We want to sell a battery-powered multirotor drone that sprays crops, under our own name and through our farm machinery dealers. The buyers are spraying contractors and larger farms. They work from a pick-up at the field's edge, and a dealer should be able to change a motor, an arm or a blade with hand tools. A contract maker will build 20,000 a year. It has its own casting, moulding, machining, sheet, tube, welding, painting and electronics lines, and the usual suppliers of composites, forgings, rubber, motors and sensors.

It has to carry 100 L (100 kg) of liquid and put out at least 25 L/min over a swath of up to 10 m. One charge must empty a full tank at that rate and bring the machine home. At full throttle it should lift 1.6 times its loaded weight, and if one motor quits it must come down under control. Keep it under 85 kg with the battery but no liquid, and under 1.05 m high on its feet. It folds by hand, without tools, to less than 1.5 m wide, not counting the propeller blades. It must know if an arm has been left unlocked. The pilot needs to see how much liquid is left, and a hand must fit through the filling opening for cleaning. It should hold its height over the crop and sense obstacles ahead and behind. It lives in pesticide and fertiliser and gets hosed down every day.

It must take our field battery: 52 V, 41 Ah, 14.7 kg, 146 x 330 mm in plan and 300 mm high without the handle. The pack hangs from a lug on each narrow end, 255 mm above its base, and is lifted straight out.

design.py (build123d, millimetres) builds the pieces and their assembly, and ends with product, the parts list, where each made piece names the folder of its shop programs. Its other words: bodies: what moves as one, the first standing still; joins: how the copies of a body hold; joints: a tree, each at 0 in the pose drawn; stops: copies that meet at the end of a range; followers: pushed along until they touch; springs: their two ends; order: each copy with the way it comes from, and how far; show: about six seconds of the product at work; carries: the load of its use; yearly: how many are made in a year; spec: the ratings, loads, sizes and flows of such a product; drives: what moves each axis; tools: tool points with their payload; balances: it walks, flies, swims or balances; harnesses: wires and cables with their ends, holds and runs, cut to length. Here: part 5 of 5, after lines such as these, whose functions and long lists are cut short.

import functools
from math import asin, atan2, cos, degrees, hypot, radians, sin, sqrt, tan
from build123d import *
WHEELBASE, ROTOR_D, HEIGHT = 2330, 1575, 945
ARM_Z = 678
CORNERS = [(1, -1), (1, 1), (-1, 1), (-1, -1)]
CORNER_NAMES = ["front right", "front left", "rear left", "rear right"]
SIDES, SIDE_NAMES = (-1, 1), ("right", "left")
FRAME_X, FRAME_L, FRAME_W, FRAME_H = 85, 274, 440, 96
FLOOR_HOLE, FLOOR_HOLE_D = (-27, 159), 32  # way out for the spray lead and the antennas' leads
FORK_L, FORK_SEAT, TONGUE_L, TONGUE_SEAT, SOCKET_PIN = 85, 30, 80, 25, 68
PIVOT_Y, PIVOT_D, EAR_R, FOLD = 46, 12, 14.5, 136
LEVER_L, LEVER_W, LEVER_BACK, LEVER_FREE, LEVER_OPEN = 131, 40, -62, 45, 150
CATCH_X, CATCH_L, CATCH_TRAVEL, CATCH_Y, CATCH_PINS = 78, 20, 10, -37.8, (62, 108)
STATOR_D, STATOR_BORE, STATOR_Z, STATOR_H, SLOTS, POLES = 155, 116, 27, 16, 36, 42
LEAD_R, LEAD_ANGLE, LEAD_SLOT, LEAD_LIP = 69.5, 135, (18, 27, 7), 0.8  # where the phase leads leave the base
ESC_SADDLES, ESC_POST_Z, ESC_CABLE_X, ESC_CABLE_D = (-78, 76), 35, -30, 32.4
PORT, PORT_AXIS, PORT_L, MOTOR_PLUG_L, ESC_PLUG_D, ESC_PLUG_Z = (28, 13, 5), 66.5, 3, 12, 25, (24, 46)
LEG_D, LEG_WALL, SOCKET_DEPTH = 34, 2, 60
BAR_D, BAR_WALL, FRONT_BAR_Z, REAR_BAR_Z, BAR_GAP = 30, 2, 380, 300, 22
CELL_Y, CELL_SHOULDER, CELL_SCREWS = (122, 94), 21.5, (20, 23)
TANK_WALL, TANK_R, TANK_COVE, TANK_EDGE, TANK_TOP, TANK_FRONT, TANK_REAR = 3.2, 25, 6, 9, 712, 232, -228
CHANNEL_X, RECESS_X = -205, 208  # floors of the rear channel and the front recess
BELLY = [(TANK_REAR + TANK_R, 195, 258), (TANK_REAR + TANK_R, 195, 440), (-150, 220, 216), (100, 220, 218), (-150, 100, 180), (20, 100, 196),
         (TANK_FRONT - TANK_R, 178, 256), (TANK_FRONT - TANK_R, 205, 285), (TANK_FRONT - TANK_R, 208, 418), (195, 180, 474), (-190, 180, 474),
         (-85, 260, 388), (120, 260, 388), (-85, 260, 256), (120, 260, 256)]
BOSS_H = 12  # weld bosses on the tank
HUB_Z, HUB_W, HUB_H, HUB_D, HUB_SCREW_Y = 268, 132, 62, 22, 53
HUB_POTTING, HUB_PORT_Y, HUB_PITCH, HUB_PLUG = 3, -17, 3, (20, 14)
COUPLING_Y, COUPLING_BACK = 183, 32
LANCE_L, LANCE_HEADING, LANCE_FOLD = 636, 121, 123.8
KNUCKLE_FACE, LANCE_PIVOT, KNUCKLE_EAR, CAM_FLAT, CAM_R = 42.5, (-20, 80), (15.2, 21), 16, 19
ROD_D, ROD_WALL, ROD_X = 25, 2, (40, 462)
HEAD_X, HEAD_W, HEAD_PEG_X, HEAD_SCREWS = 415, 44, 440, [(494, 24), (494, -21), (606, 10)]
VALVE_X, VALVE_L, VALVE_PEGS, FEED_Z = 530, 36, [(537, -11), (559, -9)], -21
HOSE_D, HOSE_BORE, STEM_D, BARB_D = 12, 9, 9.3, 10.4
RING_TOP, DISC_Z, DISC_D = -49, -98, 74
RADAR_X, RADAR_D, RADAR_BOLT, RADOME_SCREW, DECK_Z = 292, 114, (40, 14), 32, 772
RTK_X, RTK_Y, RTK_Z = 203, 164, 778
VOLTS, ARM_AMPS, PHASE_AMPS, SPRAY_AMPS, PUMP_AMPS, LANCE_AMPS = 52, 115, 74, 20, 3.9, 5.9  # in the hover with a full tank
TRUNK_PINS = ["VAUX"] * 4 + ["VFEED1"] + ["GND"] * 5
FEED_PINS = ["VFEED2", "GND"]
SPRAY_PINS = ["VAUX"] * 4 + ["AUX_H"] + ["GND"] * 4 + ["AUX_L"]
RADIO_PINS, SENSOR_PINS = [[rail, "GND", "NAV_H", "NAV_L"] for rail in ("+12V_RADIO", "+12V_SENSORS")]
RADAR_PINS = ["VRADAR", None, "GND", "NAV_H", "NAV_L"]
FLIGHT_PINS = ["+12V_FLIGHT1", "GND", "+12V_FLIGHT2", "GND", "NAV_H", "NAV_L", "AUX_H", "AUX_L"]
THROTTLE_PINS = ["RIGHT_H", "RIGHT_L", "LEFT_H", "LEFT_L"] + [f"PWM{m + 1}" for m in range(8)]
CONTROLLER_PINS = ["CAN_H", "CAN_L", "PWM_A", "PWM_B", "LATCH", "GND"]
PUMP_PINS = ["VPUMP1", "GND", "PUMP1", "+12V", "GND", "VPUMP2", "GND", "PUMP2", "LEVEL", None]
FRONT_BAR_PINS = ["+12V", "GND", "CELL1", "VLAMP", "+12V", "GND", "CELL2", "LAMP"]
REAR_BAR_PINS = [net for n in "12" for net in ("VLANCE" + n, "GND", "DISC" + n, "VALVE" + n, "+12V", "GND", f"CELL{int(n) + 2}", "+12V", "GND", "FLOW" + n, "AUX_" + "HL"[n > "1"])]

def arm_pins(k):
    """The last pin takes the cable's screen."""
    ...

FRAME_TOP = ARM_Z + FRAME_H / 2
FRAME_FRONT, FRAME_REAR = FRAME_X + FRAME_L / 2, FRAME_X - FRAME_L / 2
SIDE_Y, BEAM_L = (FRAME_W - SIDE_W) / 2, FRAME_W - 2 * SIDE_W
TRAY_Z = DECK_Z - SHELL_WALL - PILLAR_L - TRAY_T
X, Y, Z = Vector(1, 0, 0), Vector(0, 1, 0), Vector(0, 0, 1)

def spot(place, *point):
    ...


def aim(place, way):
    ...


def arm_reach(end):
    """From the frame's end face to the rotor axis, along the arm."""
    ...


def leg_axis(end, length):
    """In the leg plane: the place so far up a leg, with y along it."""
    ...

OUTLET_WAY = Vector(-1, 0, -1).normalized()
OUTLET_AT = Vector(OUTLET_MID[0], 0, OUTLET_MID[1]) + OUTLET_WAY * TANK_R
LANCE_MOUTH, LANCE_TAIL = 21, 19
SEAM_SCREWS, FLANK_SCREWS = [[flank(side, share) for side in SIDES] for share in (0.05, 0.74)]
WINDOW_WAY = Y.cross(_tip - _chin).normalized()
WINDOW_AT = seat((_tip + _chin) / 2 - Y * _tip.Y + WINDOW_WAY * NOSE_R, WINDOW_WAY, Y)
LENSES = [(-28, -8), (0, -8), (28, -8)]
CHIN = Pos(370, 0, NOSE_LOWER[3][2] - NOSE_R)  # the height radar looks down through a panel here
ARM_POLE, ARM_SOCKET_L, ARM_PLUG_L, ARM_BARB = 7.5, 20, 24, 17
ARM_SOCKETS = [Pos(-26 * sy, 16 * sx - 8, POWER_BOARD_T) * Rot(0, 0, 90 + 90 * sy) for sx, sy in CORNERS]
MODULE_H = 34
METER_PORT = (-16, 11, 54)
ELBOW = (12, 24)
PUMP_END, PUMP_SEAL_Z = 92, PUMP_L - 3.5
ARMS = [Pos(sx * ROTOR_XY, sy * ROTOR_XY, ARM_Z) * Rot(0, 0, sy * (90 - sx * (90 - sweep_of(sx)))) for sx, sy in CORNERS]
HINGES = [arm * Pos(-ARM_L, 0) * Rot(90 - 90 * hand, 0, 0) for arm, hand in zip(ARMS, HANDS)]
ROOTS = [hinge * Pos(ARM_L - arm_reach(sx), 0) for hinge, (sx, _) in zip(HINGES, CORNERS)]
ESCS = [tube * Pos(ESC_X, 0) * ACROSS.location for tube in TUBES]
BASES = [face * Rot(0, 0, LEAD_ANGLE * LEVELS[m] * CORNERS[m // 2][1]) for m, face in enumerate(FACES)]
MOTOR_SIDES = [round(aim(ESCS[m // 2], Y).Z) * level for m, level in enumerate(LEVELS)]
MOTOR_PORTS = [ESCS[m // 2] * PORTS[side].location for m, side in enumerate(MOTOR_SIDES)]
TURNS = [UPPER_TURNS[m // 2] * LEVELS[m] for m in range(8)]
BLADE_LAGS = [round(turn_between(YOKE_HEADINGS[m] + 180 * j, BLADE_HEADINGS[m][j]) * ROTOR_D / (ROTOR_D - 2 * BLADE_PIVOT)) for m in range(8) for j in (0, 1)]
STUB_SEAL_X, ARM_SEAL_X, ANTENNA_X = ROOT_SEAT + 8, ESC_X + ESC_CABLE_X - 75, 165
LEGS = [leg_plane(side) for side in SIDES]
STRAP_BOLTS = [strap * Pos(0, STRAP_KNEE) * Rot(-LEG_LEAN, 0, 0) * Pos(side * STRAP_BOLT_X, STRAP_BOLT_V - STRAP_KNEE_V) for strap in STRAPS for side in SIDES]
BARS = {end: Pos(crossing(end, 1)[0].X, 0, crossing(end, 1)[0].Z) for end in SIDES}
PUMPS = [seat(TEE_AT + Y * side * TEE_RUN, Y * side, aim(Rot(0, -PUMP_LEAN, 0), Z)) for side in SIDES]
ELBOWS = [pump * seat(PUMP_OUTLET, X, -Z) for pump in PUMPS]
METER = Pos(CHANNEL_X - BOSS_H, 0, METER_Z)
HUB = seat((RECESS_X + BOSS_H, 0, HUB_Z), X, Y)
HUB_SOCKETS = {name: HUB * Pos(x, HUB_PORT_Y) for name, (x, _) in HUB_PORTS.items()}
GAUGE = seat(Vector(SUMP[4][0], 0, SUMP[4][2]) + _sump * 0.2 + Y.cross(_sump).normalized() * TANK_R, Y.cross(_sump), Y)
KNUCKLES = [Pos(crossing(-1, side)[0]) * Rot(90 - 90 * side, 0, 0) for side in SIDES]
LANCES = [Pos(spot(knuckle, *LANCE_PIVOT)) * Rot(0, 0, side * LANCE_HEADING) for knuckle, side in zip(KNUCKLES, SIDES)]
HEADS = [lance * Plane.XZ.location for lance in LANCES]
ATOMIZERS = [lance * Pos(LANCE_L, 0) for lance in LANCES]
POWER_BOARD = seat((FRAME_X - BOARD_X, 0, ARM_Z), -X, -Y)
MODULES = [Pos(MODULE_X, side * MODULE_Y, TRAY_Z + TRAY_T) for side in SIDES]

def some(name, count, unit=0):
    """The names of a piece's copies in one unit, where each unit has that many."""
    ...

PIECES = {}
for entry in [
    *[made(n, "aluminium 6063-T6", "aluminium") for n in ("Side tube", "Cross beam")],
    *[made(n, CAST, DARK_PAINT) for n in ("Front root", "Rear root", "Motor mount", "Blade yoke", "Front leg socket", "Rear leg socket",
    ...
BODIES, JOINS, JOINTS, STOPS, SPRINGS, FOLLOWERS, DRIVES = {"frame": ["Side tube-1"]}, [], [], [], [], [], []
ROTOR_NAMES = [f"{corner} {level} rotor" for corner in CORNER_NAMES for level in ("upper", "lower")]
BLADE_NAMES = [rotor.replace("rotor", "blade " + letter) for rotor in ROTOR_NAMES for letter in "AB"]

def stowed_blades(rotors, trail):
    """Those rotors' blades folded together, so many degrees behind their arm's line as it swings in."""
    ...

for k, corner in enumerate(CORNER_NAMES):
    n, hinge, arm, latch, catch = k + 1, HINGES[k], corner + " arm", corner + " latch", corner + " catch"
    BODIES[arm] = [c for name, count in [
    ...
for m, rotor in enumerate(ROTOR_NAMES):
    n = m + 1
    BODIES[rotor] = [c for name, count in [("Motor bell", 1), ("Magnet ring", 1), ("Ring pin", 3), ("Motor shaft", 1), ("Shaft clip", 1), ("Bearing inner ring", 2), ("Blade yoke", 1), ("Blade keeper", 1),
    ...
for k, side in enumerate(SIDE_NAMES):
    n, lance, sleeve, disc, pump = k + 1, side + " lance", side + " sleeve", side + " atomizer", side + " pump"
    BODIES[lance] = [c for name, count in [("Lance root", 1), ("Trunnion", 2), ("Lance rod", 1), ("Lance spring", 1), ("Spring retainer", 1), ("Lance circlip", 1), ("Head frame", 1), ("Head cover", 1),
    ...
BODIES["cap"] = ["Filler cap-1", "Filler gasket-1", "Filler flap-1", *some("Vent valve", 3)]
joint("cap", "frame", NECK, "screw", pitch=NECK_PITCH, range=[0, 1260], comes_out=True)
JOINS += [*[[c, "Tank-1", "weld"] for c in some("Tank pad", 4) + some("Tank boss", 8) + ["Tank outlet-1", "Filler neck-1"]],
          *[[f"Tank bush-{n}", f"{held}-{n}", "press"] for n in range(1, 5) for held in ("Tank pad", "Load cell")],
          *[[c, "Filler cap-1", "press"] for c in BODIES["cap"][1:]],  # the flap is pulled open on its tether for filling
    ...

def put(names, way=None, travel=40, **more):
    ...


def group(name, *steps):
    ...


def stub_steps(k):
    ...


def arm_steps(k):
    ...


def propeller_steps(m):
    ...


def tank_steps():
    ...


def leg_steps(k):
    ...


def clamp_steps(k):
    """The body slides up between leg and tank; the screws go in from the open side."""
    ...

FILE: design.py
def lance_steps(k):
    n, out, beside = k + 1, aim(LANCES[k], X), aim(HEADS[k], Z)
    return [group(f"feed hose {n}", put(f"Feed hose-{n}"), *[put(c, out * way) for c, way in zip(some("Hose clamp", 2, k), SIDES)]),
            group(f"atomizer {n}", put([f"Atomizer motor-{n}", f"Atomizer rotor-{n}"]), put(f"Bumper ring-{n}", Z, 60), put(f"Spray disc-{n}", -Z), put(f"Disc nut-{n}", -Z),
                  put(f"@feed hose {n}", -out), put(f"Solenoid valve-{n}", -out)),
            put(f"Lance stop pin-{n}", Z, 45), put(f"Lance root-{n}", out, 60), put(f"Trunnion-{2 * k + 1}", Z, 20), put(f"Trunnion-{2 * k + 2}", -Z, 20), put(f"Lance rod-{n}", out, 60),
            *[put(f"{name}-{n}", out, 460) for name in ("Lance sleeve", "Lance spring", "Spring retainer", "Lance circlip")],
            put(f"Head frame-{n}", -beside), put(f"@atomizer {n}", beside), put(f"Atomizer screw-{2 * k + 1}", -beside, 20)]


ORDER = [*[group(f"side tube {k + 1}", put(f"Side tube-{k + 1}"), *[put(c, X * end, 50) for c, end in zip(some("Slot edging", 2, k), SIDES)]) for k in (0, 1)],
         put("@side tube 1"), put(some("Cross beam", 2), Y), put("@side tube 2", Y)]
for k, side in enumerate(SIDES):
    ORDER += [put(some("Crush tube", 4, k), Y * side), put(some("Leg strap", 2, k), Y * side), put(some("Frame screw", 4, k), Y * side, 60)]
for k in range(4):
    ORDER += stub_steps(k)
ORDER += [put(some("Floor grommet", 4), -Z, 10)]
# The boards get their spacers on the bench, and are screwed in from the open battery bay
ORDER += [group("power board", put("Battery socket-1"), put("Power board-1", -X), put(some("Terminal screw", 2) + some("Arm socket", 4), -X), put(some("Board spacer", 2), X), put(some("Board screw", 2), -X)),
          put("@power board", path=[list(X * -10), list(Z * 120)]), put(some("Socket screw", 2) + some("Spacer screw", 2), X, 15),
          group("signal board", put("Signal board-1"), put(some("Board spacer", 6)[2:], -X), put(some("Board screw", 6)[2:], X)),
          put("@signal board", path=[list(X * 10), list(Z * 100)]), put(some("Spacer screw", 6)[2:], -X, 15),
          *leg_steps(0), *leg_steps(1)]
for k, side in enumerate(SIDES):
    out = aim(STRAP_BOLTS[4 * k], Z)
    ORDER += [put(f"@leg {k + 1}", aim(LEGS[k], -Y), 70), put(some("Strap bolt", 4, k), out, 25), put(some("Strap nut", 4, k), -out, 15)]
ORDER += [*tank_steps(), put("@tank", -Z, 750), *clamp_steps(0), *clamp_steps(1), *lance_steps(0), *lance_steps(1)]
for k, head in enumerate(HEADS):
    ORDER += [put(f"Head cover-{k + 1}", aim(head, Z)), put(f"Atomizer screw-{2 * k + 2}", aim(head, Z), 20), put(some("Head screw", len(HEAD_SCREWS), k), aim(head, Z))]
for k in range(4):
    ORDER += arm_steps(k)
ORDER += [put("Avionics tray-1", X), put(some("Tray screw", 4), X, 20), put(some("Tray nut", 4) + some("Blanking plug", 4), -X, 10),
          put(["Flight module-1", "Radio module-1", *some("Radar pillar", 4)], Z), put(some("Module screw", 8), -Z),
          group("lower nose", put("Lower nose-1"), put("Height radar-1", Z, 130), put("Camera-1", -WINDOW_WAY, 20), put("Nose window-1", WINDOW_WAY)), put("@lower nose", -Z, 80), put(some("Nose screw", 4), Z, 80),
          *[put(c, aim(p, Z), 12) for c, p in zip(some("Flank screw", 2), FLANK_SCREWS)]]
ORDER += [put("Rear cover-1", Z, 70), put(some("Rear cover screw", 2), Z),
          group("upper nose", put("Upper nose-1"), put(some("RTK antenna", 2), Z), put(some("Antenna nut", 2), -Z, 60)), put("@upper nose", Z, 60),
          put(some("Cover screw", 4), Z, 12), *[put(c, aim(p, Z), 12) for c, p in zip(some("Seam screw", 2), SEAM_SCREWS)],
          put("Radar-1", Z), put(some("Radar screw", 4), Z, 20), put("Radome-1", Z, 180), put(some("Radome screw", 4), Z), put(some("Battery guide", 2), Z), put(some("Guide screw", 4), Z)]
for m in range(8):
    ORDER += propeller_steps(m)
ORDER += [put("Strainer-1", Z, 110), group("cap", put("Filler cap-1"), put("Filler gasket-1", -Z), put(BODIES["cap"][2:], Z)), put("@cap", Z), put("Battery-1", Z, 320)]


# VBAT   battery, 52 V, 480 A in the hover, fused in the pack: socket > power board > four arm harnesses > controller boards > three leads to each of the eight motors
# VAUX   spraying only, 20 A behind the power board's 30 A cartridge fuse: trunk > signal board > spray lead > spray board, which fuses VPUMP (5 A), VLANCE (8 A) and VLAMP (1 A)
# VFEED  two feeds for the avionics, each with its own fuse and side tube. Each has a converter for one input of the flight module alone;
#        the radio, the radar, and the camera with the height radar have fuses and rails of their own
# +12V   the spray board's converter: flow meter, load cells, level gauge, rear radar
# CAN    four buses from the flight module: RIGHT and LEFT each run from one controller to the other and end in them, NAV serves the nose, AUX the spray board and rear radar.
#        A PWM line backs up each throttle. Each controller reads its arm's latch switch and reports it.

HARNESSES = []
CABLE_D = {"2x0.14": 3.5, "3x0.14": 3.5, "4x0.14": 3.9, "8x0.14": 4.9, "12x0.14": 5.7, "2x0.5": 5, "3x0.5": 5.1, "4x0.75": 5.1, "10x1": 10.3}


def plain(value):
    if isinstance(value, dict):
        return {key: plain(v) for key, v in value.items()}
    return [plain(v) for v in value] if isinstance(value, (list, tuple, Vector)) else value


def harness(name, after, ends, runs, wires=(), holds=None, **more):
    HARNESSES.append(plain({"name": name, "after": after, "ends": ends, "holds": holds or {}, "runs": runs, "wires": wires, **more}))


def plug(board, ref, **more):
    return {"board": board + " board-1", "ref": ref, **more}


def lead(copy, place, at, out, row=Y, by="lead", **more):
    return {"on": copy, "by": by, "at": spot(place, *at), "out": aim(place, out), "row": aim(place, row), **more}


def power_plug(name, n, place, at, out, row, pins, amps, mm2):
    """Its crimped contacts are pushed into the body once the leads are threaded."""
    return lead(f"{name} socket-{n}", place, at, out, row, f"heavy-duty {pins}", drawn=f"{name} plug-{n}", amps=amps, mm2=mm2, fitted_in_place=True, keyed="label")


def colour(net):
    supply = net.startswith("V") and not net.startswith("VALVE")
    return "red" if supply else "orange" if net.startswith("+") else {"ND": "black", "_H": "yellow", "_L": "green"}.get(net[-2:], "white")


def hub_plug(name):
    return lead(name + " plug-1", HUB_SOCKETS[name], (0, -HUB_PLUG[0], HUB_D + HUB_PLUG[1] / 2), -Y, X, "mould", pitch=1.2)


def cable(source, nets, pins, unit, mm2=0.14, amps=0.05, first=1, screened=False, hybrid=False):
    """A jacketed cable from those pins of a plug to a unit's pins in turn; amps: in its supply cores. A bus runs on a twisted pair; a hybrid has thin signal cores."""
    cores = [[nets[pin - 1], str(pin), str(k), colour(nets[pin - 1])] for k, pin in enumerate(pins, first) if nets[pin - 1]]
    size = f"{len(cores)}x{mm2}"
    kind = size + " screened" * screened + " twisted-pair" * any(core[3] == "yellow" for core in cores) + " PUR flex cable"
    cores = [[*core, hue, amps] if hue in ("red", "orange", "black") else [*core, hue + " 0.14 mm2" * hybrid, 0.05] for *core, hue in cores]
    return {"kind": kind, "d": CABLE_D[size] + 0.5 * screened, "from": source, "to": unit, "cores": cores}


def bar_tie(end, y, drop):
    return {"tie": ("Front" if end > 0 else "Rear") + " crossbar-1", "at": spot(BARS[end], 0, y, -BAR_D / 2 - drop), "along": Y}


def tank_tape(x, y, z, along=X):
    return {"by": "tape", "on": "Tank-1", "at": (x, y, z), "along": along}


def belly_tape(y, drop):
    x, _, z = BELLY[5]
    return tank_tape(x, y, z - TANK_R - drop)


for k, (sx, sy) in enumerate(CORNERS):
    n, name, esc = k + 1, CORNER_NAMES[k].capitalize(), ESCS[k]
    socket, behind = POWER_BOARD * ARM_SOCKETS[k], FRAME_REAR + 22
    z = socket.position.Z
    to_power = [(FRAME_X + 70, sy * SIDE_Y, ARM_Z), (FRAME_X - 70, sy * (SIDE_Y + 4), ARM_Z - 6), (behind + 8, sy * 150, z)] if sx > 0 else [(behind - 4, sy * 145, z)]
    to_signal = [(FRAME_X + x, sy * (SIDE_Y + 12), ARM_Z + 11) for x in (-100, 70) if sx < 0] + [(FRAME_FRONT - 14, sy * 150, ARM_Z + 8)]
    over_hinge, power_l, signal_l = (600, 442, 150) if sx > 0 else (730, 195, 440)
    harness(name + " arm", f"Arm plug-{n}",
            {"controller": power_plug("Controller", n, esc, (ESC_CABLE_X, 0, ESC_PLUG_Z[0]), -Z, Y, 8, 150, 25),
             "power": power_plug("Arm", n, socket, (ARM_SOCKET_L + ARM_PLUG_L, 0, 8), X, -Y, 2, 150, 25),
             "plug": plug("Signal", f"J{k + 3}", fitted_in_place=True, keyed="label"), "switch": lead(f"Arm detector-{n}", HINGES[k], (TONGUE_SEAT - 1, -20.5), X, Z)},
            [["controller", 95, spot(esc, ESC_CABLE_X - 22, 0, -8), "outer"], {"via": ["outer", over_hinge, "inner"], "cover": "braid"},
             ["switch", 270, "outer"], ["inner", power_l, *to_power, "power"], ["inner", signal_l, *to_signal, "plug"]],
            [[net, f"power.{j}", f"controller.{j}", "25 mm2 silicone " + colour(net), ARM_AMPS] for j, net in enumerate(("VBAT", "GND"), 1)],
            {"outer": {"by": f"Arm seal-{n}", "at": spot(ARMS[k], ARM_SEAL_X + 5, 0), "along": aim(ARMS[k], X)},
             "inner": {"by": f"Stub seal-{n}", "at": spot(ROOTS[k], STUB_SEAL_X + 5, 0), "along": aim(ARMS[k], X)}},
            cables=[cable("plug", arm_pins(k), (1, 2, 3, 4), "controller", first=3, screened=True), cable("switch", CONTROLLER_PINS[4:], (1, 2), "controller", first=7)])
    for m in (2 * k, 2 * k + 1):
        harness(ROTOR_NAMES[m].capitalize().replace("rotor", "motor"), f"Motor plug-{m + 1}",
                {"plug": power_plug("Motor", m + 1, MOTOR_PORTS[m], (0, 0, MOTOR_PLUG_L), Z, X * MOTOR_SIDES[m], 3, 90, 10),
                 "coils": lead(f"Stator-{m + 1}", BASES[m], (LEAD_R, 0, STATOR_Z - 5), -Z, Y, pitch=6.7)},
                [["plug", (88, 92)[m % 2], spot(BASES[m], LEAD_R, 0, -6), "coils"]],
                [[phase + "AB"[MOTOR_SIDES[m] > 0], f"plug.{j}", f"coils.{j}", "10 mm2 silicone black", PHASE_AMPS] for j, phase in enumerate("UVW", 1)])

WORLD, HIGH_WAY = Location(), ARM_Z + 34  # over the crush tubes in the side tubes
for name, side, source, ref, nets, mm2, amps, length in (("Trunk", -1, "J6", "J1", TRUNK_PINS, 1, SPRAY_AMPS / 4, 390), ("Second feed", 1, "J7", "J7", FEED_PINS, 0.5, 0.5, 495)):
    harness(name, "Spacer screw-6", {"a": plug("Power", source), "b": plug("Signal", ref, fitted_in_place=True)},
            [["a", length, (FRAME_REAR + 30, side * 165, HIGH_WAY - 8), *[(FRAME_X + x, side * SIDE_Y, HIGH_WAY) for x in (-70, 70)], (FRAME_FRONT - 30, side * 165, HIGH_WAY - 10), "b"]],
            cables=[cable("a", nets, range(1, len(nets) + 1), "b", mm2, amps)])

OVER_WEB = FRAME_TOP + 18
for name, unit, ref, y, nets, amps, place, at, out, row, (length, *way) in [
        ("Flight module", "Flight module", "J8", -72, FLIGHT_PINS, 0.7, MODULES[0], (-24, -6, MODULE_H), Z, Y, [120]),
        ("Throttle", "Flight module", "J9", -40, THROTTLE_PINS, 0.05, MODULES[0], (0, 4, MODULE_H), Z, Y, [150]),
        ("Camera", "Camera", "J10", -14, SENSOR_PINS, 0.35, WINDOW_AT, (-20, LENSES[0][1], -20), -Z, X, [255, (RADAR_X, -24, TRAY_Z + 48), (370, -20, TRAY_Z + 14)]),
        ("Radar", "Radar", "J11", 4, RADAR_PINS, 0.35, WORLD, (RADAR_X, 0, DECK_Z), -Z, Y, [210, (RADAR_X - 25, 0, TRAY_Z + 35)]),
        ("Height radar", "Height radar", "J12", 32, SENSOR_PINS, 0.25, CHIN, (-8, 4, 18), Z, Y, [300, (RADAR_X, 22, TRAY_Z + 40), (372, 4, TRAY_Z + 10)]),
        ("Radio module", "Radio module", "J13", 70, RADIO_PINS, 0.7, MODULES[1], (-24, 8, MODULE_H), Z, Y, [120])]:
    by = "lead" if place is CHIN else f"JST PH {len(nets)}"
    harness(name + " lead", "Nose screw-4", {"a": plug("Signal", ref, keyed="label"), "b": lead(unit + "-1", place, at, out, row, by, keyed="label")},
            [["a", length, (FRAME_FRONT, y, OVER_WEB), *way, "b"]], cables=[cable("a", nets, range(1, len(nets) + 1), "b", amps=amps)])

COAX = [{"kind": "RG178 coax", "d": 1.8, "from": "a", "to": "b"}]
harness("Video coax", "Nose screw-4", {"a": lead("Camera-1", WINDOW_AT, (30, LENSES[0][1] + 12, -14), Y, X), "b": lead("Radio module-1", MODULES[1], (36, -12, MODULE_H - 10), X, by="SMA")},
        [["a", 90, "b"]], cables=COAX)
HOSE = [{"kind": f"PU hose {HOSE_D}x{HOSE_BORE} white", "colour": "white", "d": HOSE_D, "from": "a", "to": "b"}]
FLOOR_Z, LANCE_WAYS = ARM_Z - FRAME_H / 2, []
for k, side in enumerate(SIDES):
    n, name, stub = k + 1, SIDE_NAMES[k].capitalize(), ARMS[3 - k] * Pos(ANTENNA_X - arm_reach(-1), 0)
    harness(name + " RTK coax", "Nose screw-4", {"a": lead("Radio module-1", MODULES[1], (26, side * 9, MODULE_H), Z, by="SMA"), "b": lead(f"RTK antenna-{n}", WORLD, (RTK_X, side * RTK_Y, RTK_Z - 12), -Z)},
            [["a", (295, 185)[k], (RADAR_X, 60 + side * 25, OVER_WEB - 6), (FRAME_FRONT + 20, side * 125, FRAME_TOP + 6), "b"]], cables=COAX)
    harness(name + " radio coax", "Nose screw-4", {"a": lead(f"Radio antenna-{2 - k}", stub, (-15, 0, -40), -X), "b": lead("Radio module-1", MODULES[1], (4, side * 9, MODULE_H), Z, by="SMA")},
            [["a", (765, 670)[k], (FRAME_REAR - 10, side * 185, FLOOR_Z - 14), (FRAME_REAR - FLOOR_HOLE[0], side * FLOOR_HOLE[1], FLOOR_Z), (FRAME_REAR + 40, side * 184, ARM_Z - 22),
              (FRAME_X - 70, side * SIDE_Y, ARM_Z - 32), (FRAME_X + 70, side * (SIDE_Y - 14), ARM_Z + 14), (FRAME_FRONT - 38, side * 168, ARM_Z + 24), (FRAME_FRONT, side * 105, OVER_WEB - 6),
              (RADAR_X - 12, 60 + side * 20, OVER_WEB + 4), "b"]], cables=COAX)
    port, coupling = Pos(METER_PORT[0], side * METER_PORT[1]), BARS[-1] * Pos(-COUPLING_BACK, side * COUPLING_Y)
    LANCE_WAYS.append([spot(KNUCKLES[k], -COUPLING_BACK, KNUCKLE_FACE), spot(LANCES[k], LANCE_MOUTH, 0), spot(LANCES[k], ROD_X[1], 0)])
    harness(name + " pump hose", "Head screw-6",
            {"a": lead(f"Hose elbow-{2 - k}", ELBOWS[1 - k], (ELBOW[1], 0, ELBOW[0]), X, by="fitting"), "b": lead("Flow meter-1", METER * port, (0, 0, -METER_PORT[2]), -Z, by="fitting")},
            [["a", 240, "b"]], cables=HOSE)
    harness(name + " meter hose", "Head screw-6",
            {"a": lead("Flow meter-1", METER * port, (0, 0, METER_PORT[2]), Z, by="fitting"), "b": lead(f"Hose coupling-{n}", coupling, (0, -side * 27), Y * -side, X, "fitting")},
            [["a", 385, spot(METER, -52, side * 26, 104), spot(METER, -112, side * 62, 50), spot(coupling, -34, -side * 100, 20), "b"]], cables=HOSE)
    harness(name + " lance hose", f"@atomizer {n}",
            {"a": lead(f"Hose coupling-{n}", coupling, (0, side * 27), Y * side, X, "fitting"), "b": lead(f"Solenoid valve-{n}", LANCES[k], (VALVE_X - 10, 0), -X, by="fitting")},
            [["a", 742, spot(coupling, -28, side * 90, -35), *[point + Z * 2 for point in LANCE_WAYS[k]], "b"]], cables=HOSE)

LEG_TIE = LEGS[1] * leg_axis(1, 475)
harness("Spray lead", "Head screw-6", {"a": plug("Signal", "J2"), "b": hub_plug("Spray lead")},
        [["a", 305, (FRAME_FRONT + FLOOR_HOLE[0], FLOOR_HOLE[1], FLOOR_Z), (215, 170, FLOOR_Z - 42), spot(LEG_TIE, 32, 68, 22), "tie", 470, spot(BARS[1], 30, 205, 0), spot(HUB, 140, -50, 40), spot(HUB, 80, -85, 30), "b"]], [],
        {"tie": {"tie": "Leg frame-2", "at": spot(LEG_TIE, LEG_D / 2 + 5.5, 0), "along": aim(LEG_TIE, Y)}},
        cables=[cable("a", SPRAY_PINS, range(1, 11), "b", 1, SPRAY_AMPS / 4)])

CELL_LEADS = {f"cell {2 * j + i + 1}": lead(f"Load cell-{2 * j + i + 1}", BARS[end], (-6 * end, side * (CELL_Y[j] - 28), -20), Y * -side, Z) for j, end in enumerate((1, -1)) for i, side in enumerate(SIDES)}
harness("Front crossbar", "Head screw-6",
        {"plug": hub_plug("Front crossbar"), "lamp": lead("Work lamp-1", BARS[1], (0, 40, -55), Y, Z), **{name: CELL_LEADS[name] for name in ("cell 1", "cell 2")}},
        [["plug", 250, spot(HUB, -70, -58, 28), spot(HUB, -84, 10, 30), spot(HUB, -40, 55, 0), "wall"], ["wall", 130, "cell 1"], ["wall", 130, "cell 2"], ["wall", 130, spot(BARS[1], -22, 66, -48), "lamp"]],
        holds={"wall": tank_tape(RECESS_X + 3.7, 0, 335, Z)},
        cables=[cable("plug", FRONT_BAR_PINS, (1, 2, 3), "cell 1"), cable("plug", FRONT_BAR_PINS, (5, 6, 7), "cell 2"), cable("plug", FRONT_BAR_PINS, (4, 8), "lamp", amps=0.3)])

harness("Pumps", "Head screw-6",
        {"plug": hub_plug("Pumps"), "gauge": lead("Level gauge-1", GAUGE, (0, 0, BOSS_H + 7), Z, X),
         **{name: lead(f"Pump drive-{k + 1}", PUMPS[k], (12, 0, PUMP_END + 10), Z) for k, name in enumerate(SIDE_NAMES)}},
        [["plug", 275, spot(HUB, -24, -78, -15), "belly", 80, "gauge"],
         *[["belly", 350 + 15 * side, (-15, side * 95, 152), (-90, side * 140, 135), spot(pump, 12, 0, PUMP_END + 35) + X * 25, name] for pump, name, side in zip(PUMPS, SIDE_NAMES, SIDES)]],
        holds={"belly": belly_tape(-20, 4.9)},
        cables=[cable("plug", PUMP_PINS, (1, 2, 3), "right", 0.5, PUMP_AMPS), cable("plug", PUMP_PINS, (6, 7, 8), "left", 0.5, PUMP_AMPS), cable("plug", PUMP_PINS, (4, 5, 9), "gauge")])

ends = {"plug": hub_plug("Rear crossbar"), "meter": lead("Flow meter-1", METER, (-8, -23.5, -30), -Y, X), "radar": lead("Rear radar-1", BARS[-1], (-12, 22, -48), X, Z),
        **{name: CELL_LEADS[name] for name in ("cell 3", "cell 4")}}
holds, runs = {}, []
cables = [cable("plug", REAR_BAR_PINS, (8, 9, 10, 21), "meter", amps=0.1), cable("plug", REAR_BAR_PINS, (19, 20, 11, 22), "radar", amps=0.35)]
for k, (side, name) in enumerate(zip(SIDES, SIDE_NAMES)):
    belly, channel, head, disc, cell, motor = name + " belly", name + " channel", name + " head", name + " disc", f"cell {k + 3}", f"Atomizer motor-{k + 1}"
    ends[disc] = lead(motor, ATOMIZERS[k], (-4, 0, -4), -X, by="Micro-Fit 2x2", amps=8.5, fitted_in_place=True)
    holds.update({belly: belly_tape(side * 92, 5.1), channel: tank_tape(CHANNEL_X - 3.8, side * 30, 235, Z), name: bar_tie(-1, side * 150, 3.3),
                  head: {"tie": f"Solenoid valve-{k + 1}", "at": spot(LANCES[k], VALVE_X + VALVE_L / 2, 0, 10.3), "along": aim(LANCES[k], X)}})
    runs += [["plug", 300, spot(HUB, 10 + side * 25, -88, -15), belly, 390, (-150, side * 112, 146), (-235, side * 105, 215), spot(BARS[-1], 4, side * 122, -45), name],
             [name, 838, spot(BARS[-1], -COUPLING_BACK, side * 225, -14), *[point - Z * 6 for point in LANCE_WAYS[k]], head, 81, disc],
             [belly, 350, (-100, side * 112, 142), (-160, side * 108, 138), (-195, side * 55, 180), channel, 90, cell], [channel, *((150, "meter"), (85, "radar"))[k]]]
    cables += [cable("plug", REAR_BAR_PINS, range(11 * k + 1, 11 * k + 5), disc, 0.75, LANCE_AMPS, hybrid=True), cable("plug", REAR_BAR_PINS, range(11 * k + 5, 11 * k + 8), cell)]
    harness(name.capitalize() + " valve lead", f"@atomizer {k + 1}",
            {"a": lead(motor, ATOMIZERS[k], (-17, 0, FEED_Z + 8), -X, by="JST PH 2"), "b": lead(f"Solenoid valve-{k + 1}", LANCES[k], (VALVE_X + VALVE_L, 0, -6), X)},
            [["a", 56, "b"]], cables=[cable("a", [f"VLANCE{k + 1}", f"VALVE{k + 1}"], (1, 2), "b", amps=0.1)])
harness("Rear crossbar", "@atomizer 2", ends, runs, holds=holds, cables=cables)



def running(turns):
    return {**{name: 360 * turns * way for name, way in zip(ROTOR_NAMES, TURNS)}, **each(SIDE_NAMES, "pump", -720 * turns), **each(SIDE_NAMES, "atomizer", 720 * turns)}


def parked(trails):
    return {name: value + running(3).get(name, 0) for m, trail in trails.items() for name, value in stowed_blades([m], trail).items()}


def each(units, what, value):
    return {f"{unit} {what}": value for unit in units}


SHOW = [{"move": {**running(0.5), **{name: -lag for name, lag in zip(BLADE_NAMES, BLADE_LAGS)}}, "light": True, "seconds": 0.8},
        {"move": running(3), "seconds": 2.5, "steady": True},
        {"move": {**parked(dict(enumerate([-180, -173] * 2 + [0] * 4))), **each(CORNER_NAMES, "catch", CATCH_TRAVEL)}, "seconds": 1},
        {"move": {**each(SIDE_NAMES, "lance", LANCE_FOLD), **each(CORNER_NAMES, "latch", LEVER_FREE)}, "seconds": 1},
        {"move": {**each(CORNER_NAMES[:2], "arm", FOLD), **parked({0: -8, 2: -8})}, "seconds": 1.1},
        {"move": each(CORNER_NAMES[2:], "arm", FOLD - 4), "seconds": 1.1},  # a last push springs the forks' barbs over the shells
        {"move": parked({2: -100, 4: -75, 5: -83}), "seconds": 0.5},
        {"move": parked({0: -75, 6: -52, 7: -57}), "seconds": 0.5}]

PAYLOAD_KG, TAKE_OFF_KG, FULL_THRUST = 100, 175, 1.6  # full thrust in take-off weights

product = {
    "name": "Folding coaxial crop-spraying drone, 100 L",
    "yearly": 20000,
    "pieces": PIECES, "bodies": BODIES, "joins": JOINS, "joints": JOINTS, "stops": STOPS, "springs": SPRINGS, "followers": FOLLOWERS, "drives": DRIVES,
    "tools": [{"on": "Tank-1", "at": [-80, 0, 415], "payload_kg": PAYLOAD_KG}],
    "carries": [{"on": some("Tank pad", 4), "newtons": 9.81 * PAYLOAD_KG}],
    "balances": True,
    "order": ORDER, "harnesses": HARNESSES, "show": SHOW,
    "spec": {"grams": 1000 * (TAKE_OFF_KG - PAYLOAD_KG), "size": [None, None, HEIGHT], "volts": VOLTS, "watts": 4 * ARM_AMPS * VOLTS,
             "loads": [{"on": mount, "newtons": round(9.81 * FULL_THRUST * TAKE_OFF_KG / 4), "way": [0, 0, 1]} for mount in some("Motor mount", 4)],  # all four lift at once, off the ground
             "flows": [{"of": "water", "bar": 0.06, "in": list(OUTLET_AT - OUTLET_WAY), "out": list(spot(elbow, ELBOW[1] - 2, 0, ELBOW[0])), "bore": 7.5} for elbow in ELBOWS]
             + [{"of": "water", "bar": 1, "in": list(spot(lance, VALVE_X - 8, 0)), "out": list(spot(lance, LANCE_L - 11.5, 0, RING_TOP - 34)), "bore": 4} for lance in LANCES]},
}
